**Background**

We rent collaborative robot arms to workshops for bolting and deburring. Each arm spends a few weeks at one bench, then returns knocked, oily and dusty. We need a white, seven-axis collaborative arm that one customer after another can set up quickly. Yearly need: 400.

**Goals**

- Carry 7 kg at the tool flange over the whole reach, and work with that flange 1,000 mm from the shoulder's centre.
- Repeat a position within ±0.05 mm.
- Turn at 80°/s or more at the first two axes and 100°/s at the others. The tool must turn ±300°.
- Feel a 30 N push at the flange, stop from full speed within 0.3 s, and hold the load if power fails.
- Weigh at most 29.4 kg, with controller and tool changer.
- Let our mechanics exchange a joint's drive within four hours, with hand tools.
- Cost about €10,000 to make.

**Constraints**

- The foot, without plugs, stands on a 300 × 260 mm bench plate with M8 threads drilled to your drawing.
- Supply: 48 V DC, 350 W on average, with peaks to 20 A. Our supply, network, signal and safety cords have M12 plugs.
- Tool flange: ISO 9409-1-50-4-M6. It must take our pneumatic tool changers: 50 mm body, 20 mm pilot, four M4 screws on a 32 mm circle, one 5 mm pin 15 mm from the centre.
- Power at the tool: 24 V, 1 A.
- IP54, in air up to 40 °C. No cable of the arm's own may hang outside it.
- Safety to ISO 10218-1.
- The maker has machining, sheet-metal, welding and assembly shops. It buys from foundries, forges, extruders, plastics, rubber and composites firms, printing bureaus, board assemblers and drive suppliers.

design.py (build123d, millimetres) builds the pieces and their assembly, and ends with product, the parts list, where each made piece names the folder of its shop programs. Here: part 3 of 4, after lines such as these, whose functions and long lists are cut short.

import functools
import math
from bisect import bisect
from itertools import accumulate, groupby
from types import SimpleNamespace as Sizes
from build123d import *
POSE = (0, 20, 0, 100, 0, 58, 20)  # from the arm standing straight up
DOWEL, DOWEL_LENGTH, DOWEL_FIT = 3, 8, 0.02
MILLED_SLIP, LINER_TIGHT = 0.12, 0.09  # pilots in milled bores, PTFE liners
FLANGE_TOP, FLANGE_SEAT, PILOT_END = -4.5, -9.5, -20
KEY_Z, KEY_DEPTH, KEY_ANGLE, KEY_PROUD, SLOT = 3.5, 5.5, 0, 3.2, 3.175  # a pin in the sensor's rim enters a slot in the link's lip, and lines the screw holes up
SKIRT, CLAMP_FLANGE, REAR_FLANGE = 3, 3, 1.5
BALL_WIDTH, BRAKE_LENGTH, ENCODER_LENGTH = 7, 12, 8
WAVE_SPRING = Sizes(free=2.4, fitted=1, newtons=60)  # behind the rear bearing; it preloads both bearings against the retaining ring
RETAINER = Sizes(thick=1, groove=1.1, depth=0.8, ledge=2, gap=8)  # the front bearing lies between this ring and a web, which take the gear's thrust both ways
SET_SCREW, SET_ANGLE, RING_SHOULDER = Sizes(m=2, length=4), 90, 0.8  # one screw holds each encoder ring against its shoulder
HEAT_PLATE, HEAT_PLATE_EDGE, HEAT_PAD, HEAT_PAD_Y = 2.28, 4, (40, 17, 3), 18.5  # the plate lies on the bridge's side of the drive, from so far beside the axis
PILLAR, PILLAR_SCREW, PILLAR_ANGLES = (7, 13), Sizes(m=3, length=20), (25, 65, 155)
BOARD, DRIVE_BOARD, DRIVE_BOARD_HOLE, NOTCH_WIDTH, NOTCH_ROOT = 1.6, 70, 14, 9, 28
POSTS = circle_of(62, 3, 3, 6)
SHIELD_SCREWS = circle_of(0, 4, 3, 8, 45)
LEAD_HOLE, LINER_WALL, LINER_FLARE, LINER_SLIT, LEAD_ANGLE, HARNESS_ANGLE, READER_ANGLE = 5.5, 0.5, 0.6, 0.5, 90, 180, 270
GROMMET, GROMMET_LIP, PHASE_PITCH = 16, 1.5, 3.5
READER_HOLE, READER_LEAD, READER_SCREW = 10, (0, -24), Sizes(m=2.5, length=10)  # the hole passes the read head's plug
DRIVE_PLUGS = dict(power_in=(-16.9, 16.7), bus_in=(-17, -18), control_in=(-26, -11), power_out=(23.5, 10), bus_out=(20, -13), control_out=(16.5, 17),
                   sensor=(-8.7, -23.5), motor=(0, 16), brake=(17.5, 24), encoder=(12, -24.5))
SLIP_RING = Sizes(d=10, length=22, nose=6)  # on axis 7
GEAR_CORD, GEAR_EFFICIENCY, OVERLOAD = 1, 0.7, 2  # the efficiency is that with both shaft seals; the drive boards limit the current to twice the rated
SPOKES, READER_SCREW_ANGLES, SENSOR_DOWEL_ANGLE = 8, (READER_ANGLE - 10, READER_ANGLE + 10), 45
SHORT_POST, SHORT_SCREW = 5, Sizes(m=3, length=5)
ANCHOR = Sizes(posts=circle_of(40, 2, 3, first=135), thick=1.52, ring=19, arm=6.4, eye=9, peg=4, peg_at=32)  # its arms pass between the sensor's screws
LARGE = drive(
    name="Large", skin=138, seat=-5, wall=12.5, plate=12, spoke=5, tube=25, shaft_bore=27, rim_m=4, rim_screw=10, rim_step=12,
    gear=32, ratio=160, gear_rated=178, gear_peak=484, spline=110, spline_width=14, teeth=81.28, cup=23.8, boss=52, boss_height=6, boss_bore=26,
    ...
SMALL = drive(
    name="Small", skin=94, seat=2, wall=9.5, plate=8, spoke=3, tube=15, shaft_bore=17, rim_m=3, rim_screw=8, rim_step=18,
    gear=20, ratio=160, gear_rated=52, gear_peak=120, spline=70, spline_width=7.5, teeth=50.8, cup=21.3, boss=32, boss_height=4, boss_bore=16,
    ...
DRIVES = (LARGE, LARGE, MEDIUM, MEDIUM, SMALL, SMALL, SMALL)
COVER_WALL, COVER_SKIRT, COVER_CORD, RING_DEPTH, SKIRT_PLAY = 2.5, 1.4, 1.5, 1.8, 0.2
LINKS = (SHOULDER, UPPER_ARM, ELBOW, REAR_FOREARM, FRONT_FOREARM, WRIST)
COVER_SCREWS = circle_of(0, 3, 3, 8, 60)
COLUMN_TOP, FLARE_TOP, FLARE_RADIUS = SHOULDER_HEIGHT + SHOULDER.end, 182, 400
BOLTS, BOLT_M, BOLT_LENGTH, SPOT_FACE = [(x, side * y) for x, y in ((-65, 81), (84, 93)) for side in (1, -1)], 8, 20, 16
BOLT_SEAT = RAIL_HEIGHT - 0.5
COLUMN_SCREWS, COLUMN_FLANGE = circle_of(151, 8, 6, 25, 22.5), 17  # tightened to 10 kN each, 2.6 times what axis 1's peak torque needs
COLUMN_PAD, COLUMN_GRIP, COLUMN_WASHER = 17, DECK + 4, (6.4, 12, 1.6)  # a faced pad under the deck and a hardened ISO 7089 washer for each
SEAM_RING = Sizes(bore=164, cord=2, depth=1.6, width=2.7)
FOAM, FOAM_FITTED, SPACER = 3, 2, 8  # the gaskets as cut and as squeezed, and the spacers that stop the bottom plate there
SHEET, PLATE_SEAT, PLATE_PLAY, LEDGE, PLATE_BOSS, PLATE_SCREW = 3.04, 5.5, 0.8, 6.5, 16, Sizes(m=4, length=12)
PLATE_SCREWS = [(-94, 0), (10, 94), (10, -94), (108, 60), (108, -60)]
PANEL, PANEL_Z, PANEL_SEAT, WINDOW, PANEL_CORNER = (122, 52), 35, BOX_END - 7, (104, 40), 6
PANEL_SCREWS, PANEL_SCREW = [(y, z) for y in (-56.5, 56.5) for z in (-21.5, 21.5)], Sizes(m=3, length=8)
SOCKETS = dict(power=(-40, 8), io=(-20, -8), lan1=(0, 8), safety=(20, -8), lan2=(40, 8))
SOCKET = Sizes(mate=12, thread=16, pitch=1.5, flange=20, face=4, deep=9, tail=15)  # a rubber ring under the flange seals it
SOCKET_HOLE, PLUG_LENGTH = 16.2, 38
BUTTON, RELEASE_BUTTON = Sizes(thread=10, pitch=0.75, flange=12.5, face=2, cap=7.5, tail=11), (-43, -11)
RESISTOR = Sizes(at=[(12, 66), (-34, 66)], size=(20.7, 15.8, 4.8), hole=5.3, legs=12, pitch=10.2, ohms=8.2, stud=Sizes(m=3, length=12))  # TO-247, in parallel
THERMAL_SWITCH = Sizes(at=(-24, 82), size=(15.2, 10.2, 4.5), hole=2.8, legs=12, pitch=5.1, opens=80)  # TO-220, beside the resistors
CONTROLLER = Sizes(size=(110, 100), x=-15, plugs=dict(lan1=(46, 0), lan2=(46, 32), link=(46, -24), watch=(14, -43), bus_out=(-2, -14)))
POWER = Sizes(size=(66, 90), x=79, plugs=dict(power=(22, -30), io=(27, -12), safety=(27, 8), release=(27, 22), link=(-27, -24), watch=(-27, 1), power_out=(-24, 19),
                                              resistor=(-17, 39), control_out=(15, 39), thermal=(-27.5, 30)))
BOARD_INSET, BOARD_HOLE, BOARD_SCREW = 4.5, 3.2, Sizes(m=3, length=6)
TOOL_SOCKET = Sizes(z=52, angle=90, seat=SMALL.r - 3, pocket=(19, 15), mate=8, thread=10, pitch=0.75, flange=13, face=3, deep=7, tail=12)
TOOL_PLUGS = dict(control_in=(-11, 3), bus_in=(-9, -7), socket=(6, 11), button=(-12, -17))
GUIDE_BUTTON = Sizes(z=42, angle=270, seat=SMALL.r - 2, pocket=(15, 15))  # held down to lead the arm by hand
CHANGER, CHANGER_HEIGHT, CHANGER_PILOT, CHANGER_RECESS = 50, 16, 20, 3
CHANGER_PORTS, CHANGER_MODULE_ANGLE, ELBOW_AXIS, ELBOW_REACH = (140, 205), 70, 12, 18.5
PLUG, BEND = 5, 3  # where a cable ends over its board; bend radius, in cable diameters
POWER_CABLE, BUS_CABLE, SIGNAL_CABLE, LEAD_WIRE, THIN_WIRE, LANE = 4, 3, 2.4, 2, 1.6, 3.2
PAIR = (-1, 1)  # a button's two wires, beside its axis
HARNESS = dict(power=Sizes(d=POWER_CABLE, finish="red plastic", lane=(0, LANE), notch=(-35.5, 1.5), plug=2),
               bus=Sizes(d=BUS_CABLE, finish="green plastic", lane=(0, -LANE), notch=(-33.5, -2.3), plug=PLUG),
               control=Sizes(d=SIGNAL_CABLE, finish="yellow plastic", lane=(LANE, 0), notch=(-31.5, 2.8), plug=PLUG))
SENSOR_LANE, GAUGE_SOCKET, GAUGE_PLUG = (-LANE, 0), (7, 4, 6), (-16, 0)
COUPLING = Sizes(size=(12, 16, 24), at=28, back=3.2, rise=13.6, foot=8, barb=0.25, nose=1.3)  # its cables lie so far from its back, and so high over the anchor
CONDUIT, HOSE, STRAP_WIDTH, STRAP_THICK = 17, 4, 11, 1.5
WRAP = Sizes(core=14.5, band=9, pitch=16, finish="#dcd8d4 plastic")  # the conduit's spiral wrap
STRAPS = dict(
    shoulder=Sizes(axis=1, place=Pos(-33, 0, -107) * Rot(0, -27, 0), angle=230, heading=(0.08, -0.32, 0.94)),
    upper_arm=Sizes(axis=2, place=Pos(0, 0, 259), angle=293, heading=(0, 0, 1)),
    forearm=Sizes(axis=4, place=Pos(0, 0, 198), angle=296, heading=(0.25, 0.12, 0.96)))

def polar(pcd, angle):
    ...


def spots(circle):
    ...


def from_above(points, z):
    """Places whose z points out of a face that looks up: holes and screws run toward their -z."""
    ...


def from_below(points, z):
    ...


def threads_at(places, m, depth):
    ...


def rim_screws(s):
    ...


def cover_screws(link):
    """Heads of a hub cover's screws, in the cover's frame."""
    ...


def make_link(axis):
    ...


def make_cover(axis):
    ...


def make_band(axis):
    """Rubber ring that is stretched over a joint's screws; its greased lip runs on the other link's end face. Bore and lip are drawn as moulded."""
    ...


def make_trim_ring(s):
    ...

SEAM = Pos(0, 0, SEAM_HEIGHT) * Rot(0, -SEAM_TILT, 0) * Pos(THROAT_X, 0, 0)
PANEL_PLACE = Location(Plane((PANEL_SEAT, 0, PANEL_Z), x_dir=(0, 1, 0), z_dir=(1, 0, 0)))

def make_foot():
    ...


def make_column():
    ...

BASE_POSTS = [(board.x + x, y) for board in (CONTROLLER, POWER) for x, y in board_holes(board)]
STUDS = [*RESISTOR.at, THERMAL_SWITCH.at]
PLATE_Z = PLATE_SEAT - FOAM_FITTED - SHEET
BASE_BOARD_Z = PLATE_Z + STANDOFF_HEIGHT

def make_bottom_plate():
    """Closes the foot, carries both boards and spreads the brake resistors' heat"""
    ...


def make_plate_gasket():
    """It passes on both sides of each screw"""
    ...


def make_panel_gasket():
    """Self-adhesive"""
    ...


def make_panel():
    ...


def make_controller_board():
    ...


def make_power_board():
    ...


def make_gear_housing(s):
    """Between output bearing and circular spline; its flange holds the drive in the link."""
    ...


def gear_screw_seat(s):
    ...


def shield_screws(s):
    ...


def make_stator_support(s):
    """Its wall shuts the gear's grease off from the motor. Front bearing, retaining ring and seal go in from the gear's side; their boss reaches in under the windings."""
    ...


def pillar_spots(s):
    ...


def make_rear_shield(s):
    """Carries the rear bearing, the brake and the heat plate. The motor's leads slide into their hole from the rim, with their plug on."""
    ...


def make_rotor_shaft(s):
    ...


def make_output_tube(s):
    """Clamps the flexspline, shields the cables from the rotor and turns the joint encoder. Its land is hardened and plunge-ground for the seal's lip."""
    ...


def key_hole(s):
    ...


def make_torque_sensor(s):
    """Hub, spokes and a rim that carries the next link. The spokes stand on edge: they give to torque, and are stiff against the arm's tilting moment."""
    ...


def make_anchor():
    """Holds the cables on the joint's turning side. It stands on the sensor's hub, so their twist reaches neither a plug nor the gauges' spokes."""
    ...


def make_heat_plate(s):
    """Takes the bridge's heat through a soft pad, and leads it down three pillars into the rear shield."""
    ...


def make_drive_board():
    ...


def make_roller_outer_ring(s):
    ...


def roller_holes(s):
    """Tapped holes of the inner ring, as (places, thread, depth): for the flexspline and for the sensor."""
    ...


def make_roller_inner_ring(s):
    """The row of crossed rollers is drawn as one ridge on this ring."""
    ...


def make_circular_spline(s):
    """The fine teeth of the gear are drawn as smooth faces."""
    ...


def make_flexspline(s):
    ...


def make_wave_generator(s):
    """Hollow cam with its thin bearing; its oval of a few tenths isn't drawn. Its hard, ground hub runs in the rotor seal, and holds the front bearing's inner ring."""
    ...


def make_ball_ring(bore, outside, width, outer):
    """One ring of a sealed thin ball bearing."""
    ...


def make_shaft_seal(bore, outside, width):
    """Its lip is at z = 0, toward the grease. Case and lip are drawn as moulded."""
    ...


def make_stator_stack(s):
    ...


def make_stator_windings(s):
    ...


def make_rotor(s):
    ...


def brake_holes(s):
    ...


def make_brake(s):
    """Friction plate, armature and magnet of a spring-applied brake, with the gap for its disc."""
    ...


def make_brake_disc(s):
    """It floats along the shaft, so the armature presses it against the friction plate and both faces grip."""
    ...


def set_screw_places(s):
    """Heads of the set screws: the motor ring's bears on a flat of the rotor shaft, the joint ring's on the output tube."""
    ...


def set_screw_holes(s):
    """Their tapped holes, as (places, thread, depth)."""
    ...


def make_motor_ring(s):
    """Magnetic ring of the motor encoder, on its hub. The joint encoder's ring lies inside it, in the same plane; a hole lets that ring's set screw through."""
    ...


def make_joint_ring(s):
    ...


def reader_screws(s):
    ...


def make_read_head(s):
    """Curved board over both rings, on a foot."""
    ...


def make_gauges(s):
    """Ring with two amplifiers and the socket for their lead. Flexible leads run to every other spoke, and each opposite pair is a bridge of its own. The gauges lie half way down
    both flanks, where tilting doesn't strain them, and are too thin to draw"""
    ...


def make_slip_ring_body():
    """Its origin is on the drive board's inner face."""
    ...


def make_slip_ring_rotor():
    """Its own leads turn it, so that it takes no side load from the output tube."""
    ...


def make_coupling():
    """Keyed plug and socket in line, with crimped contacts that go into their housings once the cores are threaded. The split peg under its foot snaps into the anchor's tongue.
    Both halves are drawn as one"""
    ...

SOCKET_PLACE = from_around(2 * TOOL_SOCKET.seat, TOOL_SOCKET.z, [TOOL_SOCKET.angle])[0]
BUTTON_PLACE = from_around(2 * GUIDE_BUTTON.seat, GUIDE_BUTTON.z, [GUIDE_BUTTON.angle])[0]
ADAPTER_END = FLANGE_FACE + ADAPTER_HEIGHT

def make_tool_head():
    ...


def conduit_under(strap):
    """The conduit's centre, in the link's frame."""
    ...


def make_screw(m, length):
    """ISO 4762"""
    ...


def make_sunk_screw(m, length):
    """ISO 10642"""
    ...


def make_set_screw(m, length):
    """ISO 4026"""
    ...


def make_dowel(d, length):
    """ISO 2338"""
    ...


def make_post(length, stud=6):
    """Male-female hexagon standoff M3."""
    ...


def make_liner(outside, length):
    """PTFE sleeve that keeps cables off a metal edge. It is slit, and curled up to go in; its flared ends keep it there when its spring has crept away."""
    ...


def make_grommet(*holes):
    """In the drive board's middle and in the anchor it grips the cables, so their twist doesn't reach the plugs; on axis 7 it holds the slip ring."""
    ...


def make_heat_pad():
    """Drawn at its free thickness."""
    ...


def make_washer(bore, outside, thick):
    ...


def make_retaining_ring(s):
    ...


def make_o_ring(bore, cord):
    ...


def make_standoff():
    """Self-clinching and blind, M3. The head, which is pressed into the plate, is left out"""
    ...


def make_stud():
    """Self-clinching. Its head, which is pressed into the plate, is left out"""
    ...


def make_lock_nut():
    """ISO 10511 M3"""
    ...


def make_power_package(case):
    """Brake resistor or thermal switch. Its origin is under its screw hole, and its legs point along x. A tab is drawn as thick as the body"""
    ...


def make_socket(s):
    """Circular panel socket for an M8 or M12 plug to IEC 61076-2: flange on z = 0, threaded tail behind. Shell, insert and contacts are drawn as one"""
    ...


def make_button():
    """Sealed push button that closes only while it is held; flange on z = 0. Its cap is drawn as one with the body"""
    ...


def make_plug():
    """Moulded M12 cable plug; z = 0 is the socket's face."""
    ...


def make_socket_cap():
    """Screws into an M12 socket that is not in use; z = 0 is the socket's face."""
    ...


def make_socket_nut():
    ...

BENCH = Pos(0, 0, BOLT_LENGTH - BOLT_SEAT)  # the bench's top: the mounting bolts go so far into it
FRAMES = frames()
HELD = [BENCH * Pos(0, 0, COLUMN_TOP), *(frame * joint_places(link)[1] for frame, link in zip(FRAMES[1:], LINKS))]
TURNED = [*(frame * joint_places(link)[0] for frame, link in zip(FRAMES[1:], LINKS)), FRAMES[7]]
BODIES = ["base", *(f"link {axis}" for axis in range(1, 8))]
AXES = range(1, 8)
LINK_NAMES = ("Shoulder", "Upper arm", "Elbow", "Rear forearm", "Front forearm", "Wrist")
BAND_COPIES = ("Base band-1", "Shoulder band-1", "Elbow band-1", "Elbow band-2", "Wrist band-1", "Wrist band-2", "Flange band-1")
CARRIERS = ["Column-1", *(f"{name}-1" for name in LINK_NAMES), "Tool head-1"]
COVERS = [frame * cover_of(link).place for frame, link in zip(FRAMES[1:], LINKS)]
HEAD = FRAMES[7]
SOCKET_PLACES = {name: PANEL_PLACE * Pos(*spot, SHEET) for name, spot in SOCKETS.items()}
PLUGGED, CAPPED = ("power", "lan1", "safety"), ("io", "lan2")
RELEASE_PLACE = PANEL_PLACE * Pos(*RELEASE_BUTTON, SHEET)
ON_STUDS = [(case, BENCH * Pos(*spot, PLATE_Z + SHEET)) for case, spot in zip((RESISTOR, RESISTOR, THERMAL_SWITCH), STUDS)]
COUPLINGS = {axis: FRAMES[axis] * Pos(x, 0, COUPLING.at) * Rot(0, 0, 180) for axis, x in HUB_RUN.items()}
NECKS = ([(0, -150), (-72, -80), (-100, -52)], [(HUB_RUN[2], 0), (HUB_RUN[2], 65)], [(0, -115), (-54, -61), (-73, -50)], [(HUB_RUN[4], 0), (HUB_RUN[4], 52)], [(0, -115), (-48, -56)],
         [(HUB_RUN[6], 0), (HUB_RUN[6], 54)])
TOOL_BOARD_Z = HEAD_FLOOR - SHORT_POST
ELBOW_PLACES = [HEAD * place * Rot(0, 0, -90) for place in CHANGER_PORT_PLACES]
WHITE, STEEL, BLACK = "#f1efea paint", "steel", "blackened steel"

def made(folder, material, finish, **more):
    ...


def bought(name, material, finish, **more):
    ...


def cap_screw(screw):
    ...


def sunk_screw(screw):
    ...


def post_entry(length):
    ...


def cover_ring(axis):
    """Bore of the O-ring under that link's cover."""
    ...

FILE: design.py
@functools.cache
def members(axis):
    """What a drive is made of. Each member: the piece's name, what carries it (held, rotor or turned), its shape, its entry in the parts list, its places in the drive."""
    s, table = DRIVES[axis - 1], {}

    def member(key, carrier, shape, entry, places=(Location(),), shared=False):
        table[key] = Sizes(name=key.capitalize() if shared else f"{s.name} {key}", carrier=carrier, shape=shape, entry=entry, places=places)

    def machined(key, carrier, shape, material, finish):
        member(key, carrier, shape, made(f"{s.name} {key}".lower().replace(" ", "_"), material, finish))

    def threaded(name, hole):
        return bought(name, "aluminium 6061-T6", "dark grey plastic", threads=threads_at(*hole))

    def screws(key, carrier, screw, places, sunk=False, shared=False):
        shape, entry = (make_sunk_screw, sunk_screw) if sunk else (make_screw, cap_screw)
        member(key, carrier, shape(screw.m, screw.length), entry(screw), places, shared)

    def bearing(key, inner_on, outer_on, bore, outside, width, top):
        entry = bought(f"sealed thin section ball bearing {bore} x {outside} x {width}, C4", "bearing steel 100Cr6", STEEL)
        for ring, carrier in (("inner", inner_on), ("outer", outer_on)):
            member(f"{key} bearing {ring} ring", carrier, make_ball_ring(bore, outside, width, ring == "outer"), entry, [Pos(0, 0, top - width)])

    def unit(name, key, finish=STEEL, holes=(), material="steel C45"):
        return bought(name, material, finish, grams=s.grams[key], **({"threads": [t for hole in holes for t in threads_at(*hole)]} if holes else {}))

    roller = f"sealed crossed roller bearing {s.boss_bore} x {s.roller} x {s.roller_width} with mounting holes"
    gear = f"strain wave reducer, high-torque cup set size {s.gear}, {s.ratio}:1, {s.gear_rated} N m rated, {s.gear_peak} N m peak, cam with a {s.rotor_seal[0]} seal hub"
    motor = f"frameless motor {s.stator} x {s.stack}, 48 V, {s.motor_torque} N m, {s.amps} A, {s.rpm} rpm"
    brake = f"spring-applied brake {s.brake} x {BRAKE_LENGTH} with a floating disc, 48 V, 5 W, {s.brake_torque} N m, closes in 30 ms with a 33 V clamp"
    dowel = {"bought": f"ISO2338 {DOWEL}x{DOWEL_LENGTH}"}
    lined_up = Rot(0, 0, -POSE[axis - 1])  # the joint ring's screw stands under the motor ring's hole
    liner = lambda d: bought(f"slit PTFE sleeve with flared ends {d} x {LINER_WALL}", "PTFE", "white plastic", flexible=True)

    machined("gear housing", "held", make_gear_housing(s), "aluminium 6061-T6", "aluminium")
    machined("stator support", "held", make_stator_support(s), "aluminium 6061-T6", "aluminium")
    machined("rear shield", "held", make_rear_shield(s), "aluminium 6061-T6", "aluminium")
    machined("rotor shaft", "rotor", make_rotor_shaft(s), "aluminium 7075-T6", "aluminium")
    machined("output tube", "turned", make_output_tube(s), "steel C45", BLACK)
    machined("torque sensor", "turned", make_torque_sensor(s), "aluminium 7075-T6", "aluminium")
    member("heat plate", "held", make_heat_plate(s), made(f"{s.name.lower()}_heat_plate", "aluminium 5052-H32", "aluminium"), [Pos(0, 0, s.heat_plate_top - HEAT_PLATE)])
    member("output bearing outer ring", "held", make_roller_outer_ring(s), unit(roller, "outer_ring", material="bearing steel 100Cr6"))
    member("output bearing inner ring", "turned", make_roller_inner_ring(s), unit(roller, "inner_ring", holes=roller_holes(s), material="bearing steel 100Cr6"))
    member("circular spline", "held", make_circular_spline(s), unit(gear, "spline"))
    member("flexspline", "turned", make_flexspline(s), unit(gear, "flexspline"))
    member("wave generator", "rotor", make_wave_generator(s), unit(gear, "wave"))
    member("gear O-ring", "held", make_o_ring(s.gear_seal - GEAR_CORD, GEAR_CORD), {"bought": f"ORING {s.gear_seal - GEAR_CORD}x{GEAR_CORD}"},
           [Pos(0, 0, s.seat + 0.4 * GEAR_CORD), Pos(0, 0, s.spline_top - 0.4 * GEAR_CORD), Pos(0, 0, s.spline_end + 0.4 * GEAR_CORD)])
    for key, carrier, seal, top in (("rotor seal", "held", s.rotor_seal, s.seal_top), ("tube seal", "rotor", s.tube_seal, s.shaft_top)):
        member(key, carrier, make_shaft_seal(*seal), bought("rotary shaft seal {} x {} x {}, springless, FKM".format(*seal), "rubber FKM", "black rubber"), [Pos(0, 0, top)])
    member("retaining ring", "held", make_retaining_ring(s),
           bought(f"single-turn retaining ring without lugs for a {s.front_ball[1]} bore, {RETAINER.thick} thick", "spring steel", STEEL, flexible=True), [Pos(0, 0, s.ball_top)])
    member("stator", "held", make_stator_stack(s), unit(motor, "stack", material="electrical steel M270-35A"))
    member("windings", "held", make_stator_windings(s), unit(motor, "windings", "copper", material="copper"))
    member("rotor", "rotor", make_rotor(s), unit(motor, "rotor", "nickel"))
    bearing("front", "rotor", "held", *s.front_ball, BALL_WIDTH, s.ball_top)
    bearing("rear", "rotor", "held", *s.rear_ball, BALL_WIDTH, s.rear_ball_top)
    bearing("tube", "turned", "rotor", s.tube, *s.tube_ball, s.spline_top)
    member("brake", "held", make_brake(s), unit(brake, "brake", BLACK, brake_holes(s)))
    member("brake disc", "rotor", make_brake_disc(s), unit(brake, "brake_disc"))
    member("motor encoder ring", "rotor", make_motor_ring(s), threaded(f"magnetic encoder ring on a hub {s.ring_seat} x {s.motor_ring}, 17 bit", set_screw_holes(s)[0]))
    member("joint encoder ring", "turned", make_joint_ring(s), threaded(f"magnetic encoder ring on a hub {s.tube_seat} x {s.joint_ring}, 19 bit", set_screw_holes(s)[1]), [lined_up])
    member("read head", "held", make_read_head(s), bought(f"absolute encoder read head for two rings to {s.motor_ring}, two separate channels, with non-volatile turn counter, 5 V, BiSS", "PBT-GF30", "green plastic"))
    member("gauges", "turned", make_gauges(s), bought(f"strain gauge set with amplifier ring, two separate bridges and outputs, size {s.gear}, 5 V, 350 ohm", "PBT-GF30", "#c98a2b plastic"))
    member("tube liner", "turned", make_liner(s.bore + LINER_TIGHT, s.sensor_top - s.tube_end), liner(s.bore), [Pos(0, 0, s.tube_end)])
    member("lead sleeve", "held", make_liner(LEAD_HOLE + LINER_TIGHT, s.shield_top - s.shield_end), liner(LEAD_HOLE), [Pos(*polar(s.lead_circle, LEAD_ANGLE), s.shield_end)], shared=True)
    if axis < 7:
        holes = [(LEAD_WIRE, SENSOR_LANE), *((cable.d, cable.lane) for cable in HARNESS.values())]
        grommet = bought(f"slit rubber grommet for a {DRIVE_BOARD_HOLE} mm hole and four cables", "rubber", "black rubber")
        member("harness grommet", "held", make_grommet(*holes), grommet, [Pos(0, 0, s.board_top)], shared=True)
        member("anchor grommet", "turned", make_grommet(*holes), grommet, [Pos(0, 0, s.anchor_top)], shared=True)
        member("cable anchor", "turned", make_anchor(), made("cable_anchor", "aluminium 5052-H32", "aluminium"), [Pos(0, 0, s.sensor_top + SHORT_POST)], shared=True)
        member("anchor post", "turned", make_post(SHORT_POST), post_entry(SHORT_POST), from_above(spots(ANCHOR.posts), s.sensor_top), shared=True)
        screws("anchor screw", "turned", SHORT_SCREW, from_above(spots(ANCHOR.posts), s.anchor_top), shared=True)
    else:
        slip_ring = bought(f"capsule slip ring {SLIP_RING.d} x {SLIP_RING.length}, 12 circuits of 1.5 A, for 100 Mbit Ethernet", "PBT-GF30", "black plastic")
        member("slip ring grommet", "held", make_grommet((SLIP_RING.d - 0.4, (0, 0))), bought(f"rubber grommet for a {DRIVE_BOARD_HOLE} mm hole, bore {SLIP_RING.d - 0.4}", "rubber", "black rubber"), [Pos(0, 0, s.board_top)], shared=True)
        member("slip ring body", "held", make_slip_ring_body(), slip_ring, [Pos(0, 0, s.board_top)], shared=True)
        member("slip ring rotor", "turned", make_slip_ring_rotor(), slip_ring, [Pos(0, 0, s.board_top)], shared=True)
    bore, outside = s.rear_ball[1] - 4, s.rear_ball[1] - 0.4
    member("wave washer", "held", make_washer(bore, outside, WAVE_SPRING.fitted),
           bought(f"wave spring washer {outside} x {bore}, free height {WAVE_SPRING.free}, {WAVE_SPRING.newtons} N at {WAVE_SPRING.fitted}", "spring steel", STEEL, grams=1),
           [Pos(0, 0, s.rear_ball_top - BALL_WIDTH - WAVE_SPRING.fitted)])
    member("heat pillar", "held", make_washer(PILLAR_SCREW.m + 0.2, *PILLAR), bought(f"aluminium round spacer M{PILLAR_SCREW.m} x {PILLAR[1]}, plain, outside {PILLAR[0]}", "aluminium 6061-T6", "aluminium"),
           from_above(pillar_spots(s), s.heat_plate_top), shared=True)
    member("heat pad", "held", make_heat_pad(), bought("soft thermal gap pad {} x {} x {}, 6 W/m K, insulating, self-adhesive".format(*HEAT_PAD), "silicone", "grey rubber"),
           [Pos(0, HEAT_PAD_Y, s.heat_plate_top - HEAT_PLATE)], shared=True)
    member("board post", "held", make_post(s.post), post_entry(s.post), from_below(spots(POSTS), s.post_foot))
    member("drive board", "held", make_drive_board(), made("drive_board", "FR4", "green plastic"), from_below([(0, 0)], s.board_top), shared=True)
    member("flange dowel", "held", make_dowel(DOWEL, DOWEL_LENGTH), dowel, [Pos(*polar(s.flange_screws.pcd, s.flange_dowel_angle), FLANGE_SEAT - DOWEL_LENGTH / 2)], shared=True)
    member("sensor dowel", "turned", make_dowel(DOWEL, DOWEL_LENGTH), dowel, [Pos(*polar(s.sensor_screws.pcd, SENSOR_DOWEL_ANGLE), s.nose_top - DOWEL_LENGTH / 2)], shared=True)
    member("rim dowel", "turned", make_dowel(DOWEL, DOWEL_LENGTH), dowel, [key_hole(s) * Pos(0, 0, KEY_PROUD - DOWEL_LENGTH)], shared=True)
    for key, carrier, turn, place in zip(("motor ring screw", "joint ring screw"), ("rotor", "turned"), (Location(), lined_up), set_screw_places(s)):
        member(key, carrier, make_set_screw(SET_SCREW.m, SET_SCREW.length), {"bought": f"ISO4026 M{SET_SCREW.m}x{SET_SCREW.length}"}, [turn * place], shared=True)
    screws("heat plate screw", "held", PILLAR_SCREW, from_below(pillar_spots(s), s.heat_plate_top - HEAT_PLATE), sunk=True, shared=True)
    screws("gear screw", "held", s.gear_screws, from_above(spots(s.gear_screws), gear_screw_seat(s)))
    screws("cup screw", "turned", s.cup_screws, from_below(spots(s.cup_screws), s.clamp_top - CLAMP_FLANGE))
    screws("wave screw", "rotor", s.wave_screws, from_above(spots(s.wave_screws), s.spline_top))
    screws("flange screw", "held", s.flange_screws, from_above(spots(s.flange_screws), FLANGE_TOP))
    screws("sensor screw", "turned", s.sensor_screws, from_above(spots(s.sensor_screws), s.sensor_top))
    screws("rim screw", "turned", Sizes(m=s.rim_m, length=s.rim_screw), rim_screws(s), sunk=True)
    screws("shield screw", "held", SHIELD_SCREWS, shield_screws(s), sunk=True, shared=True)
    screws("brake screw", "held", s.brake_screws, from_below(spots(s.brake_screws), s.brake_end), shared=True)
    screws("read head screw", "held", READER_SCREW, reader_screws(s), shared=True)
    screws("drive board screw", "held", BOARD_SCREW, from_below(spots(POSTS), s.board_top - BOARD), shared=True)
    return table


def places_of(axis, key):
    m = members(axis)[key]
    return [(TURNED if m.carrier == "turned" else HELD)[axis - 1] * place for place in m.places]


def fitted(name):
    """Every copy of a drive's piece, from the base out."""
    return [place * m.shape for axis in AXES for key, m in members(axis).items() if m.name == name for place in places_of(axis, key)]


def numbered(name, count, first=1):
    return [f"{name}-{n}" for n in range(first, first + count)]


def copies(axis, *keys):
    """Names of those members' copies in one drive."""
    names = []
    for key, m in ((key, members(axis)[key]) for key in keys):
        names += numbered(m.name, len(m.places), 1 + sum(len(members(a)[key].places) for a in range(1, axis) if key in members(a) and members(a)[key].name == m.name))
    return names


def carried(axis, carrier):
    return copies(axis, *(key for key, m in members(axis).items() if m.carrier == carrier)) if axis in AXES else []


def cover_copies(axis):
    name, crowned = LINK_NAMES[axis - 1], LINKS[axis - 1].crown
    return [f"{name} cover-1", f"{name} cover O-ring-1", *(numbered("Cover screw", 3, 3 * axis // 2 - 2) if crowned else [])]


def drive_joins(axis):
    """Liner and lead sleeve aren't pressed: they spring open in their bores, between their flared ends"""
    pairs = [("stator", "stator support", "glue"), ("rotor", "rotor shaft", "glue"), ("gauges", "torque sensor", "glue"), ("heat pad", "heat plate", "glue"),
             ("tube liner", "output tube", "press"), ("lead sleeve", "rear shield", "press"), ("sensor dowel", "output bearing inner ring", "press"), ("rim dowel", "torque sensor", "press"),
             ("front bearing inner ring", "rotor shaft", "press"), ("rear bearing inner ring", "rotor shaft", "press"), ("tube bearing outer ring", "wave generator", "press"),
             ("rotor seal", "stator support", "press"), ("tube seal", "rotor shaft", "press"), ("retaining ring", "stator support", "snap"),
             *([("harness grommet", "drive board", "snap"), ("anchor grommet", "cable anchor", "snap")] if axis < 7 else [("slip ring grommet", "drive board", "snap"), ("slip ring body", "slip ring grommet", "press")])]
    coupling = [[f"Harness coupling-{axis // 2}", *copies(axis, "cable anchor"), "snap"]] if axis in COUPLINGS else []
    return [*([*copies(axis, a, b), how] for a, b, how in pairs), [*copies(axis, "flange dowel"), CARRIERS[axis - 1], "press"], *coupling]


# ---------------------------------------------------------------- order of assembly


def way_of(place):
    return list(place.z_axis.direction)


def put(names, place, travel):
    """They come along the place's z; from behind it if the travel is negative."""
    return {"put": names, "from": [math.copysign(1, travel) * w for w in way_of(place)], "travel": abs(travel)}


def radial_steps(axis, key):
    return [put([name], place, 20) for name, place in zip(copies(axis, key), places_of(axis, key))]


def drive_steps(axis):
    """The drive is built on the bench from its gear end and its motor end. There its sensor's lead and the onward cables are threaded through the tube, and all leads are plugged
    into its board. Both faces of the flexspline's boss and the cam's seat on the shaft get flange sealant, so no grease passes their screws.
    A roll drive goes into its link behind its incoming cables, whose far ends reach the hub's coupling or the base's boards; a pitch drive gets them through its dome."""
    at, s = HELD[axis - 1], DRIVES[axis - 1]
    first = lambda *keys: {"put": copies(axis, *keys)}
    front = lambda *keys: put(copies(axis, *keys), at, 130)
    rear = lambda *keys: put(copies(axis, *keys), at, -150)
    rings = lambda key: (f"{key} bearing inner ring", f"{key} bearing outer ring")
    bearing_seal, upper_seal, lower_seal = copies(axis, "gear O-ring")
    rotor = [first("rotor shaft"), rear("rotor"), front("tube seal"), rear(*rings("rear"))]
    shield = [first("rear shield"), front("wave washer"), rear("lead sleeve")]
    motor = [first("stator support"), rear("stator", "windings"), front(*rings("front")), front("retaining ring"),
             {"group": f"rotor {axis}", "steps": rotor}, put([f"@rotor {axis}"], at, -130),
             {"group": f"shield {axis}", "steps": shield}, put([f"@shield {axis}"], at, -130), *radial_steps(axis, "shield screw"),
             front("rotor seal"), front("wave generator"), front(*rings("tube")), front("wave screw")]
    steps = [first(*rings("output")), front("sensor dowel"), rear("flexspline"), rear("output tube"), rear("cup screw"), put([bearing_seal], at, -130), rear("gear housing"), put([upper_seal], at, -130),
             rear("circular spline"), put([lower_seal], at, -130), {"group": f"motor {axis}", "steps": motor}, put([f"@motor {axis}"], at, -130), front("gear screw"),
             *([] if s.posts_on_brake else [rear("board post")]), rear("brake", "brake disc"), rear("brake screw"), rear("motor encoder ring"), *radial_steps(axis, "motor ring screw"),
             rear("joint encoder ring"), *radial_steps(axis, "joint ring screw"), rear("read head"), rear("read head screw"), *([rear("board post")] if s.posts_on_brake else []),
             rear("heat pillar"), rear("heat plate"), rear("heat plate screw"), rear("heat pad"), rear("drive board"), rear("drive board screw"),
             *([rear("harness grommet")] if axis < 7 else [rear("slip ring grommet"), rear("slip ring body", "slip ring rotor")])]
    return [front("flange dowel"), {"group": f"drive {axis}", "steps": steps}, put([f"@drive {axis}"], at, 150), front("flange screw")]


def output_steps(axis):
    """A tube goes over its sensor; a hub takes its sensor on the bench and is screwed on through its cover's opening. The cables are drawn out through the anchor,
    its grommet is put round them, and the sensor's lead is plugged into the gauges."""
    at, link, band = TURNED[axis - 1], CARRIERS[axis], [BAND_COPIES[axis - 1]]
    front = lambda travel, *keys: [put(copies(axis, key), at, travel) for key in keys if key in members(axis)]
    sensor = [{"group": f"sensor {axis}", "steps": [{"put": copies(axis, "torque sensor")}, *radial_steps(axis, "rim dowel"), *front(20, "gauges", "anchor post", "cable anchor", "anchor screw")]}]
    screws = [*front(130, "sensor screw"), *front(250, "tube liner"), *front(130, "anchor grommet")]
    if axis % 2:
        link = "@head" if axis == 7 else link
        last = {"put": band, "in_place": "opened"}  # the band is closed: it waits stretched on the tube, and is drawn down over the screws
        return [*sensor, put([f"@sensor {axis}"], at, 40), *screws, put([link], at, 40), *radial_steps(axis, "rim screw"), last]
    hub = [{"put": [link]}, *sensor, put([f"@sensor {axis}"], at, -40), *radial_steps(axis, "rim screw"), put(band, at, -30)]
    return [{"group": f"hub {axis}", "steps": hub}, put([f"@hub {axis}"], at, 150), *screws]


def cover_steps(axis):
    cover, ring, *screws = cover_copies(axis)
    up, back = FRAMES[axis].x_axis.direction, -FRAMES[axis].z_axis.direction
    out = [list(up * (ANCHOR.thick + COUPLING.nose + 0.1)), list(back * (ANCHOR.peg_at - GROMMET + 3)), list(up * 70)]  # a coupling is joined outside, tucked in through the opening and pressed home
    coupling = [{"put": [f"Harness coupling-{axis // 2}"], "path": out}] if axis in COUPLINGS else []
    return [*coupling, put([ring], COVERS[axis - 1], 30), put([cover], COVERS[axis - 1], 30), *([put(screws, COVERS[axis - 1], 20)] if screws else [])]


def order():
    up = Location()
    sockets = ["Supply socket-1", "Signal socket-1", "Safety socket-1", *numbered("Network socket", 2)]
    panel = [{"put": ["Connector panel-1"]}, put(sockets, PANEL_PLACE, 20), put(numbered("Socket nut", 5), PANEL_PLACE, -20), put(["Brake release button-1"], PANEL_PLACE, 20)]
    plate = [{"put": ["Bottom plate-1"]}, put([*numbered("Standoff", 8), *numbered("Resistor stud", len(STUDS))], up, -20),
             put([*numbered("Brake resistor", 2), "Thermal switch-1"], up, 20), put(numbered("Resistor nut", len(STUDS)), up, 20),
             put(["Plate gasket-1"], up, 20), put(numbered("Plate spacer", len(PLATE_SCREWS)), up, 20), put(["Controller board-1", "Power board-1"], up, 20), put(numbered("Base board screw", 8), up, 20)]
    head = [{"put": ["Tool head-1"]}, put(["Tool socket-1"], HEAD * SOCKET_PLACE, 20), put(numbered("Tool board post", 3), HEAD, -70), put(["Tool board-1"], HEAD, -70),
            put(numbered("Tool board screw", 3), HEAD, -70), put(["Guide button-1"], HEAD * BUTTON_PLACE, 20)]
    return [
        {"put": ["Foot-1"]}, put(["Column dowel-1"], SEAM, 20),
        {"group": "column", "steps": [{"put": ["Column-1"]}, put(["Column O-ring-1"], SEAM, -20)]}, put(["@column"], SEAM, 30),
        put(numbered("Column washer", 8), SEAM, -80), put(numbered("Column screw", 8), SEAM, -80), put(["Base ring-1"], up, 20),
        *drive_steps(1), put(["Panel gasket-1"], PANEL_PLACE, 20), {"group": "panel", "steps": panel}, put(["@panel"], PANEL_PLACE, 30), put(numbered("Panel screw", 4), PANEL_PLACE, 20),
        {"group": "controller", "steps": plate}, put(["@controller"], up, -30), put(numbered("Plate screw", len(PLATE_SCREWS)), up, -20), put(numbered("Mounting bolt", 4), up, 220),
        *output_steps(1), *(step for axis in range(2, 7) for step in drive_steps(axis) + output_steps(axis)),
        put(["Wrist ring-1"], HELD[6], 20), *drive_steps(7), {"group": "head", "steps": head}, *output_steps(7),
        *(step for axis in range(1, 7) for step in cover_steps(axis)),
        put(["Supply plug-1", "Network plug-1", "Safety plug-1", *numbered("Socket cap", 2)], PANEL_PLACE, 30),
        put(["Tool dowel-1"], HEAD, 20), put(["Adapter-1"], HEAD, 20), put(numbered("Adapter screw", 4), HEAD, 30),
        {"group": "changer", "steps": [{"put": ["Tool changer-1"]}, put(["Changer dowel-1"], HEAD, -20)]}, put(["@changer"], HEAD, 20), put(numbered("Changer screw", 4), HEAD, 30),
        *(put([name], place, 15) for name, place in zip(numbered("Air elbow", 2), ELBOW_PLACES)),
        *({"put": [f"{name} strap-1"], "in_place": "wound"} for name in ("Shoulder", "Upper arm", "Forearm"))]


# ---------------------------------------------------------------- cable ways
# A leg is a body's number, a frame, and points in that frame.


def corners_of(legs):
    return [(BODIES[body], (frame * Pos(*point)).position) for body, frame, points in legs for point in points]


def routed(d, finish, *legs):
    """A cable in straight runs, with a round bend at each corner."""
    corners = corners_of(legs)
    ways = [(b - a).normalized() for (_, a), (_, b) in zip(corners, corners[1:])]
    through = [(*corners[0], ways[0])]
    for (body, corner), into, out in zip(corners[1:], ways, ways[1:]):
        reach = BEND * d * math.tan(math.radians(into.get_angle(out)) / 2)
        through += [(body, corner - into * reach, into), (body, corner + out * reach, out)] if reach > 0.6 else [(body, corner, (into + out).normalized())]
    through.append((*corners[-1], ways[-1]))
    return {"d": d, "finish": finish, "through": [[body, list(point), list(way)] for body, point, way in through]}


def hanging(d, finish, *legs):
    """A hose or cable that flows through its points."""
    corners = corners_of(legs)
    ways = [(b - a).normalized() for (_, a), (_, b) in zip(corners, corners[1:])]
    return {"d": d, "finish": finish, "through": [[body, list(point), list((into + out).normalized())] for (body, point), into, out in zip(corners, ways[:1] + ways, ways + ways[-1:])]}


def wrap_round(cable):
    """The turns of a spiral wrap, one length on each link that the cable rides on. Where it passes from link to link they are left out"""
    lengths, radius = [], (CONDUIT - WRAP.band) / 2
    for body, points in groupby(cable["through"], key=lambda point: point[0]):
        points = [(Vector(at), Vector(way)) for _, at, way in points]
        path = Wire([Edge.make_bezier(a, a + into * (b - a).length / 3, b - out * (b - a).length / 3, b) for (a, into), (b, out) in zip(points, points[1:])])
        quarters, side, through = round(4 * path.length / WRAP.pitch), Vector(1, 1, 1), []
        for k in range(quarters + 1):
            along = path.tangent_at(k / quarters)
            side = along.cross(side).normalized()
            way = along * WRAP.pitch + along.cross(side) * math.tau * radius
            through.append([body, list(path.position_at(k / quarters) + side * radius), list(way.normalized())])
        lengths.append({"d": WRAP.band, "finish": WRAP.finish, "through": through})
    return lengths


def loop_over(start, end, mouth, d, side=-1):
    """From one spot over to another, turning round beyond the plane of the plugs' mouths."""
    top = mouth + side * (BEND * d + 0.3)
    return [(*start, top), (*end, top)]


def mouth_of(s, plug=PLUG):
    return s.board_top - BOARD - plug


def harness(axis, kind):
    """From a drive's board through its tube and the next link's neck to the next board."""
    s, link, cable, out, plug = DRIVES[axis - 1], LINKS[axis - 1], HARNESS[kind], DRIVE_PLUGS[f"{kind}_out"], DRIVE_PLUGS[f"{kind}_in"]
    (u, v), d, far = cable.lane, cable.d, DRIVES[axis]
    first, last = mouth_of(s, cable.plug), mouth_of(far, cable.plug)
    start = (axis - 1, HELD[axis - 1], [(*out, first), *loop_over(out, cable.lane, first, d), (u, v, s.board_top)])
    if link.crown:
        neck, arrive = [(x - u, -v, z or u) for x, z in NECKS[axis - 1]], [(*plug, mouth_of(far) - 2.3 * d), (*plug, last)]
    else:
        neck, arrive = [(x + u, v, z) for x, z in NECKS[axis - 1]], [(*cable.notch, far.brake_end - 5), *loop_over(cable.notch, plug, last, d), (*plug, last)]
    return routed(d, cable.finish, start, (axis, TURNED[axis - 1], [(u, v, s.sensor_top)]), (axis, FRAMES[axis], neck), (axis, HELD[axis], arrive))


def coil(radius, z0, z1, first, last):
    """Corners of a loop of slack round the z axis, from one angle to another."""
    count = round(abs(last - first) / 45)
    return [(*polar(2 * radius, first + (last - first) * k / count), z0 + (z1 - z0) * k / count) for k in range(count + 1)]


def head_leads():
    """Axis 7's leads end on each side of the slip ring, and only those beyond it turn with the tube. A loop in the head lets it be plugged at arm's length from the sensor."""
    s, leads, mouth = SMALL, [], TOOL_BOARD_Z - BOARD - PLUG
    tail, nose = s.board_top + 3 - SLIP_RING.length, s.board_top + 3 + SLIP_RING.nose
    through = lambda lane: [(lane[0] / 2, lane[1] / 2, nose), (*lane, nose + 20)]
    for name, cable in (("bus_out", HARNESS["bus"]), ("control_out", HARNESS["control"]), ("sensor", Sizes(d=LEAD_WIRE, finish="grey plastic", lane=SENSOR_LANE))):
        plug = DRIVE_PLUGS[name]
        leads.append(routed(cable.d, cable.finish, (6, HELD[6], [(*plug, mouth_of(s)), *loop_over(plug, cable.lane, tail, cable.d), (*cable.lane, tail)])))
    for kind, radius, first, last in (("bus", 28, -45, 180), ("control", 24, 45, 315)):
        cable, plug, z = HARNESS[kind], TOOL_PLUGS[f"{kind}_in"], s.sensor_top + 7
        loop = coil(radius, z, z + 3, first, last)
        leads.append(routed(cable.d, cable.finish, (7, HEAD, [*through(cable.lane), (*cable.lane, z), *loop, (*plug, z + 3), (*plug, mouth)])))
    leads.append(routed(LEAD_WIRE, "grey plastic", (7, HEAD, [*through(SENSOR_LANE), *to_gauges(s)])))
    (x, y), tail, z = TOOL_PLUGS["socket"], TOOL_SOCKET.seat - TOOL_SOCKET.tail, TOOL_BOARD_Z - BOARD - 2.5
    leads.append(routed(LEAD_WIRE, "grey plastic", (7, HEAD, [(0, tail, TOOL_SOCKET.z), (0, tail - 4, TOOL_SOCKET.z), (x, y + 10, z), (x, y + 3, z)])))
    (x, y), tail, z = TOOL_PLUGS["button"], BUTTON.tail - GUIDE_BUTTON.seat, GUIDE_BUTTON.z
    for aside in PAIR:
        leads.append(routed(THIN_WIRE, "white plastic", (7, HEAD, [(aside, tail, z), (aside, tail + 6, z), (x + aside, y, z - 1), (x + aside, y, mouth)])))
    return leads


def to_gauges(s):
    """Out of the tube, over the anchor and down into the gauges' socket."""
    return [*loop_over(SENSOR_LANE, GAUGE_PLUG, s.anchor_top + GROMMET_LIP, LEAD_WIRE, 1), (*GAUGE_PLUG, s.sensor_top + GAUGE_SOCKET[2])]


def drive_leads(axis):
    """Motor phases, brake, encoders and torque sensor, each to its plug on the drive's board."""
    s, held = DRIVES[axis - 1], (axis - 1, HELD[axis - 1])
    to_plug = lambda spot, plug, d: [*loop_over(spot, plug, mouth_of(s), d), (*plug, mouth_of(s))]
    past, leads = max(s.lead_circle / 2 - 8, NOTCH_ROOT + 3), []
    for side, colour in ((-1, "red"), (0, "yellow"), (1, "blue")):
        x, y = 1.1 * side, s.lead_circle / 2 + (-0.6 if side else 1.3)
        beside, plug = (2.1 * side, past), (DRIVE_PLUGS["motor"][0] + PHASE_PITCH * side, DRIVE_PLUGS["motor"][1])
        run = [(x, y, s.winding_top - s.winding), (x, y, s.brake_end - 1), (*beside, s.board_top + 2)]
        leads.append(routed(LEAD_WIRE, f"{colour} plastic", (*held, run + to_plug(beside, plug, LEAD_WIRE))))
    magnet, beside = (3, s.brake / 2 - 2.5), (3, past + 2.6)
    leads.append(routed(THIN_WIRE, "white plastic", (*held, [(*magnet, s.brake_end), (*magnet, s.brake_end - 3), (*beside, s.board_top + 2.5), *to_plug(beside, DRIVE_PLUGS["brake"], THIN_WIRE)])))
    leads.append(routed(THIN_WIRE, "grey plastic", (*held, [(*READER_LEAD, s.tube_end - 2.2), *to_plug(READER_LEAD, DRIVE_PLUGS["encoder"], THIN_WIRE)])))
    if axis < 7:
        leads.append(routed(LEAD_WIRE, "grey plastic", (axis, TURNED[axis - 1], [*reversed(to_gauges(s)), (*SENSOR_LANE, s.sensor_top)]),
                            (*held, [(*SENSOR_LANE, s.board_top), *to_plug(SENSOR_LANE, DRIVE_PLUGS["sensor"], LEAD_WIRE)])))
    return leads

def base_leads():
    """Panel to boards, board to board, and on to the first drive. Each lead to the bottom plate has a loop, so that it is plugged with the plate lying 100 from the foot."""
    base, mouth, first = (0, BENCH), BASE_BOARD_Z + BOARD + PLUG, COLUMN_TOP + mouth_of(LARGE)
    plug = lambda board, name: (board.x + board.plugs[name][0], board.plugs[name][1])
    leads = []
    for name, (y, z), aside in (*((name, spot, 0) for name, spot in SOCKETS.items()), *(("release", RELEASE_BUTTON, aside) for aside in PAIR)):
        board, tail = POWER if name in POWER.plugs else CONTROLLER, PANEL_SEAT + SHEET - (SOCKET if name in SOCKETS else BUTTON).tail
        d, finish = {"power": (POWER_CABLE, "red plastic"), "release": (THIN_WIRE, "white plastic")}.get(name, (SIGNAL_CABLE, "grey plastic"))
        (a, b), high = plug(board, name), PANEL_Z + 8 if z > 0 else PANEL_Z + 2 + aside
        y, b = y + aside, b + aside
        turn, back = a - 65, y - math.copysign(2 * BEND * d + 1, y)
        rise = [(tail - 7, y, PANEL_Z + z), (tail - 24, y, high)] if z < 0 else []
        leads.append(routed(d, finish, (*base, [(tail, y, PANEL_Z + z), *rise, (turn, y, high), (turn, back, high), (a - 25, back, high), (a, b, high - 4), (a, b, mouth)])))
    for name in ("link", "watch"):
        a, b = plug(POWER, name), plug(CONTROLLER, name)
        leads.append(routed(BUS_CABLE, "grey plastic", (*base, [(*a, mouth), *loop_over(a, b, mouth, BUS_CABLE, 1), (*b, mouth)])))
    for k, ((case, _), (x, y)) in enumerate(zip(ON_STUDS, STUDS)):
        (a, b), z, top = plug(POWER, "resistor" if case is RESISTOR else "thermal"), PLATE_Z + SHEET + case.size[2] / 2, mouth + 12 + 2 * k
        for side in PAIR:
            leg, pin = (x - case.hole + case.size[0] + case.legs, y + side * case.pitch / 2), (a + 2.5 * side, b + 1.6 * k - 0.8) if case is RESISTOR else (a, b + side)
            leads.append(routed(THIN_WIRE, "white plastic", (*base, [(*leg, z), (leg[0] + 6, leg[1], z), (leg[0] + 6, leg[1], top), (*pin, top), (*pin, mouth)])))
    for kind, board, radius, start, end in (("power", POWER, 48, -25, -190), ("control", POWER, 54, 45, -135), ("bus", CONTROLLER, 40, 135, -90)):
        cable, a, b, z = HARNESS[kind], plug(board, f"{kind}_out"), DRIVE_PLUGS[f"{kind}_in"], PANEL_Z + 16
        leads.append(routed(cable.d, cable.finish, (*base, [(*a, mouth), (*a, z), *coil(radius, z, z + 6, start, end), (*b, z + 6), (*b, first)])))
    return leads


BENCH_HOLE, CONDUIT_END = (555, -28), (97, -520, 369)


def dress_pack():
    """The cords of supply, network and stop button, and the conduit that brings air and signals along the arm to the tool changer.
    The conduit slides under its straps and hangs free beyond the last; here its points ride on the nearest link"""
    cords = []
    for name in PLUGGED:
        x, y, z = (SOCKET_PLACES[name] * Pos(0, 0, SOCKET.face + PLUG_LENGTH)).position
        cords.append(hanging(6, "black rubber", (0, BENCH, [(x, y, z), (x + 15, y, z), (x + 90, y - 8, 22), (x + 190, y / 2 - 35, 4), (BENCH_HOLE[0], BENCH_HOLE[1] - 15 + y / 5, 3)])))
    under = lambda strap: (strap.axis, FRAMES[strap.axis], [tuple(conduit_under(strap) + Vector(strap.heading) * k) for k in (-14, 14)])
    conduit = hanging(
        WRAP.core, WRAP.finish,
        (0, BENCH, [(*BENCH_HOLE, 9), (515, -9, 26), (438, 10, 38), (349, 12, 40), (268, 35, 35), (195, 82, 28), (110, 118, 25), (10, 118, 36), (-56, 88, 64), (-96, 24, 98), (-92, -8, 148)]),
        (1, BENCH, [(-81, -18, 205)]), under(STRAPS["shoulder"]), (1, BENCH, [(-61, -75, 356), (-35, -83, 413)]),
        (2, BENCH, [(-8, -96, 481), (15, -125, 549)]), under(STRAPS["upper_arm"]),
        (3, BENCH, [(22, -186, 686), (16, -236, 696)]), under(STRAPS["forearm"]),
        (5, BENCH, [(54, -372, 640), (64, -436, 634)]), (6, BENCH, [(112, -466, 612), (162, -490, 579), (196, -508, 543), (217, -520, 483), (211, -520, 418), (184, -520, 381), (140, -520, 370), CONDUIT_END]))
    x, y, z = CONDUIT_END
    hoses = []
    for k, (place, sweep) in enumerate(zip(ELBOW_PLACES, ([(66, 40, 66), (51, 78, 80)], [(68, 36, 62), (58, 76, 76), (54, 112, 87), (50, 146, 94)]))):
        hoses.append(hanging(HOSE, "#7f9fd8 plastic", (6, BENCH, [(x, y - 4, z + 2 - 4 * k), (x - 10, y - 7, z - 2 - 4 * k)]), (7, HEAD, [(*polar(2 * r, a), h) for r, a, h in sweep]),
                             (7, place, [(ELBOW_REACH + 6, 0, ELBOW_AXIS), (ELBOW_REACH - 4, 0, ELBOW_AXIS)])))
    module = HEAD * Rot(0, 0, CHANGER_MODULE_ANGLE) * Pos(CHANGER / 2 + 6, -13, ADAPTER_END + CHANGER_HEIGHT / 2)
    for k, sweep in enumerate(([(62, -18, 66), (50, 2, 86)], [(58, -40, 56), (52, -22, 78)])):
        hoses.append(hanging(HOSE, "#c8481e plastic", (6, BENCH, [(x, y + 3, z - 2 + 4 * k), (x - 10, y + 3 + 2 * k, z - 6 + 6 * k)]), (7, HEAD, [(*polar(2 * r, a), h) for r, a, h in sweep]),
                             (7, module, [(3 - 5 * k, -12, 2 - 3 * k), (3 - 5 * k, 0, 2 - 3 * k)])))
    return [*cords, conduit, *wrap_round(conduit), *hoses]


def pose(*angles):
    """Joint values for those axis angles."""
    return {f"axis {axis}": angle - drawn for axis, angle, drawn in zip(AXES, angles, POSE)}


if __name__ == "__main__":
    assembly = Compound(children=[
        BENCH * make_foot(),  # Foot-1
        BENCH * make_column(),  # Column-1
        BENCH * SEAM * Pos(COLUMN_SCREWS.pcd / 2, 0, -DOWEL_LENGTH / 2) * make_dowel(DOWEL, DOWEL_LENGTH),  # Column dowel-1
        BENCH * SEAM * Pos(0, 0, SEAM_RING.depth / 2) * make_o_ring(SEAM_RING.bore, SEAM_RING.cord),  # Column O-ring-1
        *[BENCH * SEAM * place * make_washer(*COLUMN_WASHER) for place in from_below(spots(COLUMN_SCREWS), -COLUMN_GRIP)],  # Column washer
        *[BENCH * SEAM * place * make_screw(COLUMN_SCREWS.m, COLUMN_SCREWS.length) for place in from_below(spots(COLUMN_SCREWS), -COLUMN_GRIP - COLUMN_WASHER[2])],  # Column screw
        *[BENCH * place * make_screw(BOLT_M, BOLT_LENGTH) for place in from_above(BOLTS, BOLT_SEAT)],  # Mounting bolt
        BENCH * Pos(0, 0, PLATE_Z) * make_bottom_plate(),  # Bottom plate-1
        *[BENCH * place * make_sunk_screw(PLATE_SCREW.m, PLATE_SCREW.length) for place in from_below(PLATE_SCREWS, PLATE_Z)],  # Plate screw
        BENCH * Pos(0, 0, PLATE_Z + SHEET) * make_plate_gasket(),  # Plate gasket-1
        *[BENCH * place * make_washer(PLATE_SCREW.m + 0.3, SPACER, FOAM_FITTED) for place in from_above(PLATE_SCREWS, PLATE_Z + SHEET)],  # Plate spacer
        *[place * Pos(0, 0, -SHEET) * make_stud() for _, place in ON_STUDS],  # Resistor stud
        *[place * make_power_package(case) for case, place in ON_STUDS if case is RESISTOR],  # Brake resistor
        ON_STUDS[-1][1] * make_power_package(THERMAL_SWITCH),  # Thermal switch-1
        *[place * Pos(0, 0, case.size[2]) * make_lock_nut() for case, place in ON_STUDS],  # Resistor nut
        *[BENCH * place * make_standoff() for place in from_above(BASE_POSTS, PLATE_Z)],  # Standoff
        BENCH * Pos(CONTROLLER.x, 0, BASE_BOARD_Z) * make_controller_board(),  # Controller board-1
        BENCH * Pos(POWER.x, 0, BASE_BOARD_Z) * make_power_board(),  # Power board-1
        *[BENCH * place * make_screw(BOARD_SCREW.m, BOARD_SCREW.length) for place in from_above(BASE_POSTS, BASE_BOARD_Z + BOARD)],  # Base board screw
        BENCH * PANEL_PLACE * make_panel(),  # Connector panel-1
        *[BENCH * PANEL_PLACE * place * make_screw(PANEL_SCREW.m, PANEL_SCREW.length) for place in from_above(PANEL_SCREWS, SHEET)],  # Panel screw
        BENCH * PANEL_PLACE * Pos(0, 0, -FOAM_FITTED) * make_panel_gasket(),  # Panel gasket-1
        BENCH * SOCKET_PLACES["power"] * make_socket(SOCKET),  # Supply socket-1
        BENCH * SOCKET_PLACES["io"] * make_socket(SOCKET),  # Signal socket-1
        BENCH * SOCKET_PLACES["safety"] * make_socket(SOCKET),  # Safety socket-1
        *[BENCH * SOCKET_PLACES[name] * make_socket(SOCKET) for name in ("lan1", "lan2")],  # Network socket
        *[BENCH * place * Pos(0, 0, -SHEET) * make_socket_nut() for place in SOCKET_PLACES.values()],  # Socket nut
        BENCH * RELEASE_PLACE * make_button(),  # Brake release button-1
        BENCH * SOCKET_PLACES["power"] * Pos(0, 0, SOCKET.face) * make_plug(),  # Supply plug-1
        BENCH * SOCKET_PLACES["lan1"] * Pos(0, 0, SOCKET.face) * make_plug(),  # Network plug-1
        BENCH * SOCKET_PLACES["safety"] * Pos(0, 0, SOCKET.face) * make_plug(),  # Safety plug-1
        *[BENCH * SOCKET_PLACES[name] * Pos(0, 0, SOCKET.face) * make_socket_cap() for name in CAPPED],  # Socket cap
        FRAMES[1] * make_link(1),  # Shoulder-1
        FRAMES[2] * make_link(2),  # Upper arm-1
        FRAMES[3] * make_link(3),  # Elbow-1
        FRAMES[4] * make_link(4),  # Rear forearm-1
        FRAMES[5] * make_link(5),  # Front forearm-1
        FRAMES[6] * make_link(6),  # Wrist-1
        COVERS[0] * make_cover(1),  # Shoulder cover-1
        COVERS[1] * make_cover(2),  # Upper arm cover-1
        COVERS[2] * make_cover(3),  # Elbow cover-1
        COVERS[3] * make_cover(4),  # Rear forearm cover-1
        COVERS[4] * make_cover(5),  # Front forearm cover-1
        COVERS[5] * make_cover(6),  # Wrist cover-1
        COVERS[0] * Pos(0, 0, -RING_DEPTH) * make_o_ring(cover_ring(1), COVER_CORD),  # Shoulder cover O-ring-1
        COVERS[1] * Pos(0, 0, -RING_DEPTH) * make_o_ring(cover_ring(2), COVER_CORD),  # Upper arm cover O-ring-1
        COVERS[2] * Pos(0, 0, -RING_DEPTH) * make_o_ring(cover_ring(3), COVER_CORD),  # Elbow cover O-ring-1
        COVERS[3] * Pos(0, 0, -RING_DEPTH) * make_o_ring(cover_ring(4), COVER_CORD),  # Rear forearm cover O-ring-1
        COVERS[4] * Pos(0, 0, -RING_DEPTH) * make_o_ring(cover_ring(5), COVER_CORD),  # Front forearm cover O-ring-1
        COVERS[5] * Pos(0, 0, -RING_DEPTH) * make_o_ring(cover_ring(6), COVER_CORD),  # Wrist cover O-ring-1
        *[COVERS[link.axis - 1] * place * make_sunk_screw(COVER_SCREWS.m, COVER_SCREWS.length) for link in LINKS if link.crown for place in cover_screws(link)],  # Cover screw
        TURNED[0] * make_band(1),  # Base band-1
        TURNED[1] * make_band(2),  # Shoulder band-1
        *[place * make_band(3) for place in TURNED[2:4]],  # Elbow band
        *[place * make_band(5) for place in TURNED[4:6]],  # Wrist band
        TURNED[6] * make_band(7),  # Flange band-1
        HELD[0] * make_trim_ring(LARGE),  # Base ring-1
        HELD[6] * make_trim_ring(SMALL),  # Wrist ring-1
        *fitted("Large gear housing"),  # Large gear housing
        *fitted("Large stator support"),  # Large stator support
        *fitted("Large rear shield"),  # Large rear shield
        *fitted("Large rotor shaft"),  # Large rotor shaft
        *fitted("Large output tube"),  # Large output tube
        *fitted("Large torque sensor"),  # Large torque sensor
        *fitted("Large output bearing outer ring"),  # Large output bearing outer ring
        *fitted("Large output bearing inner ring"),  # Large output bearing inner ring
        *fitted("Large circular spline"),  # Large circular spline
        *fitted("Large flexspline"),  # Large flexspline
        *fitted("Large wave generator"),  # Large wave generator
        *fitted("Large gear O-ring"),  # Large gear O-ring
        *fitted("Large rotor seal"),  # Large rotor seal
        *fitted("Large tube seal"),  # Large tube seal
        *fitted("Large retaining ring"),  # Large retaining ring
        *fitted("Large stator"),  # Large stator
        *fitted("Large windings"),  # Large windings
        *fitted("Large rotor"),  # Large rotor
        *fitted("Large front bearing inner ring"),  # Large front bearing inner ring
        *fitted("Large front bearing outer ring"),  # Large front bearing outer ring
        *fitted("Large rear bearing inner ring"),  # Large rear bearing inner ring
        *fitted("Large rear bearing outer ring"),  # Large rear bearing outer ring
        *fitted("Large tube bearing inner ring"),  # Large tube bearing inner ring
        *fitted("Large tube bearing outer ring"),  # Large tube bearing outer ring
        *fitted("Large brake"),  # Large brake
        *fitted("Large brake disc"),  # Large brake disc
        *fitted("Large motor encoder ring"),  # Large motor encoder ring
        *fitted("Large joint encoder ring"),  # Large joint encoder ring
        *fitted("Large read head"),  # Large read head
        *fitted("Large gauges"),  # Large gauges
        *fitted("Large tube liner"),  # Large tube liner
        *fitted("Large wave washer"),  # Large wave washer
        *fitted("Large heat plate"),  # Large heat plate
        *fitted("Large board post"),  # Large board post
        *fitted("Large gear screw"),  # Large gear screw
        *fitted("Large cup screw"),  # Large cup screw
        *fitted("Large wave screw"),  # Large wave screw
        *fitted("Large flange screw"),  # Large flange screw
        *fitted("Large sensor screw"),  # Large sensor screw
        *fitted("Large rim screw"),  # Large rim screw
        *fitted("Medium gear housing"),  # Medium gear housing
        *fitted("Medium stator support"),  # Medium stator support
        *fitted("Medium rear shield"),  # Medium rear shield
        *fitted("Medium rotor shaft"),  # Medium rotor shaft
        *fitted("Medium output tube"),  # Medium output tube
        *fitted("Medium torque sensor"),  # Medium torque sensor
        *fitted("Medium output bearing outer ring"),  # Medium output bearing outer ring
        *fitted("Medium output bearing inner ring"),  # Medium output bearing inner ring
        *fitted("Medium circular spline"),  # Medium circular spline
        *fitted("Medium flexspline"),  # Medium flexspline
        *fitted("Medium wave generator"),  # Medium wave generator
        *fitted("Medium gear O-ring"),  # Medium gear O-ring
        *fitted("Medium rotor seal"),  # Medium rotor seal
        *fitted("Medium tube seal"),  # Medium tube seal
        *fitted("Medium retaining ring"),  # Medium retaining ring
        *fitted("Medium stator"),  # Medium stator
        *fitted("Medium windings"),  # Medium windings
        *fitted("Medium rotor"),  # Medium rotor
        *fitted("Medium front bearing inner ring"),  # Medium front bearing inner ring
        *fitted("Medium front bearing outer ring"),  # Medium front bearing outer ring
        *fitted("Medium rear bearing inner ring"),  # Medium rear bearing inner ring
        *fitted("Medium rear bearing outer ring"),  # Medium rear bearing outer ring
        *fitted("Medium tube bearing inner ring"),  # Medium tube bearing inner ring
        *fitted("Medium tube bearing outer ring"),  # Medium tube bearing outer ring
        *fitted("Medium brake"),  # Medium brake
        *fitted("Medium brake disc"),  # Medium brake disc
        *fitted("Medium motor encoder ring"),  # Medium motor encoder ring
        *fitted("Medium joint encoder ring"),  # Medium joint encoder ring
        *fitted("Medium read head"),  # Medium read head
        *fitted("Medium gauges"),  # Medium gauges
        *fitted("Medium tube liner"),  # Medium tube liner
        *fitted("Medium wave washer"),  # Medium wave washer
        *fitted("Medium heat plate"),  # Medium heat plate
        *fitted("Medium board post"),  # Medium board post
        *fitted("Medium gear screw"),  # Medium gear screw
        *fitted("Medium cup screw"),  # Medium cup screw
        *fitted("Medium wave screw"),  # Medium wave screw
        *fitted("Medium flange screw"),  # Medium flange screw
        *fitted("Medium sensor screw"),  # Medium sensor screw
        *fitted("Medium rim screw"),  # Medium rim screw
        *fitted("Small gear housing"),  # Small gear housing
        *fitted("Small stator support"),  # Small stator support
        *fitted("Small rear shield"),  # Small rear shield
        *fitted("Small rotor shaft"),  # Small rotor shaft
        *fitted("Small output tube"),  # Small output tube
        *fitted("Small torque sensor"),  # Small torque sensor
        *fitted("Small output bearing outer ring"),  # Small output bearing outer ring
        *fitted("Small output bearing inner ring"),  # Small output bearing inner ring
        *fitted("Small circular spline"),  # Small circular spline
        *fitted("Small flexspline"),  # Small flexspline
        *fitted("Small wave generator"),  # Small wave generator
        *fitted("Small gear O-ring"),  # Small gear O-ring
        *fitted("Small rotor seal"),  # Small rotor seal
        *fitted("Small tube seal"),  # Small tube seal
        *fitted("Small retaining ring"),  # Small retaining ring
        *fitted("Small stator"),  # Small stator
        *fitted("Small windings"),  # Small windings
        *fitted("Small rotor"),  # Small rotor
        *fitted("Small front bearing inner ring"),  # Small front bearing inner ring
        *fitted("Small front bearing outer ring"),  # Small front bearing outer ring
        *fitted("Small rear bearing inner ring"),  # Small rear bearing inner ring
        *fitted("Small rear bearing outer ring"),  # Small rear bearing outer ring
        *fitted("Small tube bearing inner ring"),  # Small tube bearing inner ring
        *fitted("Small tube bearing outer ring"),  # Small tube bearing outer ring
        *fitted("Small brake"),  # Small brake
        *fitted("Small brake disc"),  # Small brake disc
        *fitted("Small motor encoder ring"),  # Small motor encoder ring
        *fitted("Small joint encoder ring"),  # Small joint encoder ring
        *fitted("Small read head"),  # Small read head
        *fitted("Small gauges"),  # Small gauges
        *fitted("Small tube liner"),  # Small tube liner
        *fitted("Small wave washer"),  # Small wave washer
        *fitted("Small heat plate"),  # Small heat plate
        *fitted("Small board post"),  # Small board post
        *fitted("Small gear screw"),  # Small gear screw
        *fitted("Small cup screw"),  # Small cup screw
        *fitted("Small wave screw"),  # Small wave screw
        *fitted("Small flange screw"),  # Small flange screw
        *fitted("Small sensor screw"),  # Small sensor screw
        *fitted("Small rim screw"),  # Small rim screw
        *fitted("Drive board"),  # Drive board
        *fitted("Lead sleeve"),  # Lead sleeve
        *fitted("Harness grommet"),  # Harness grommet
        *fitted("Cable anchor"),  # Cable anchor
        *fitted("Anchor grommet"),  # Anchor grommet
        *fitted("Anchor post"),  # Anchor post
        *fitted("Anchor screw"),  # Anchor screw
        *fitted("Slip ring grommet"),  # Slip ring grommet
        *fitted("Slip ring body"),  # Slip ring body
        *fitted("Slip ring rotor"),  # Slip ring rotor
        *fitted("Heat pillar"),  # Heat pillar
        *fitted("Heat pad"),  # Heat pad
        *fitted("Heat plate screw"),  # Heat plate screw
        *fitted("Motor ring screw"),  # Motor ring screw
        *fitted("Joint ring screw"),  # Joint ring screw
        *fitted("Rim dowel"),  # Rim dowel
        *fitted("Flange dowel"),  # Flange dowel
        *fitted("Sensor dowel"),  # Sensor dowel
        *fitted("Shield screw"),  # Shield screw
        *fitted("Brake screw"),  # Brake screw
        *fitted("Read head screw"),  # Read head screw
        *fitted("Drive board screw"),  # Drive board screw
        *[place * make_coupling() for place in COUPLINGS.values()],  # Harness coupling
        HEAD * make_tool_head(),  # Tool head-1
        HEAD * SOCKET_PLACE * make_socket(TOOL_SOCKET),  # Tool socket-1
        HEAD * BUTTON_PLACE * make_button(),  # Guide button-1
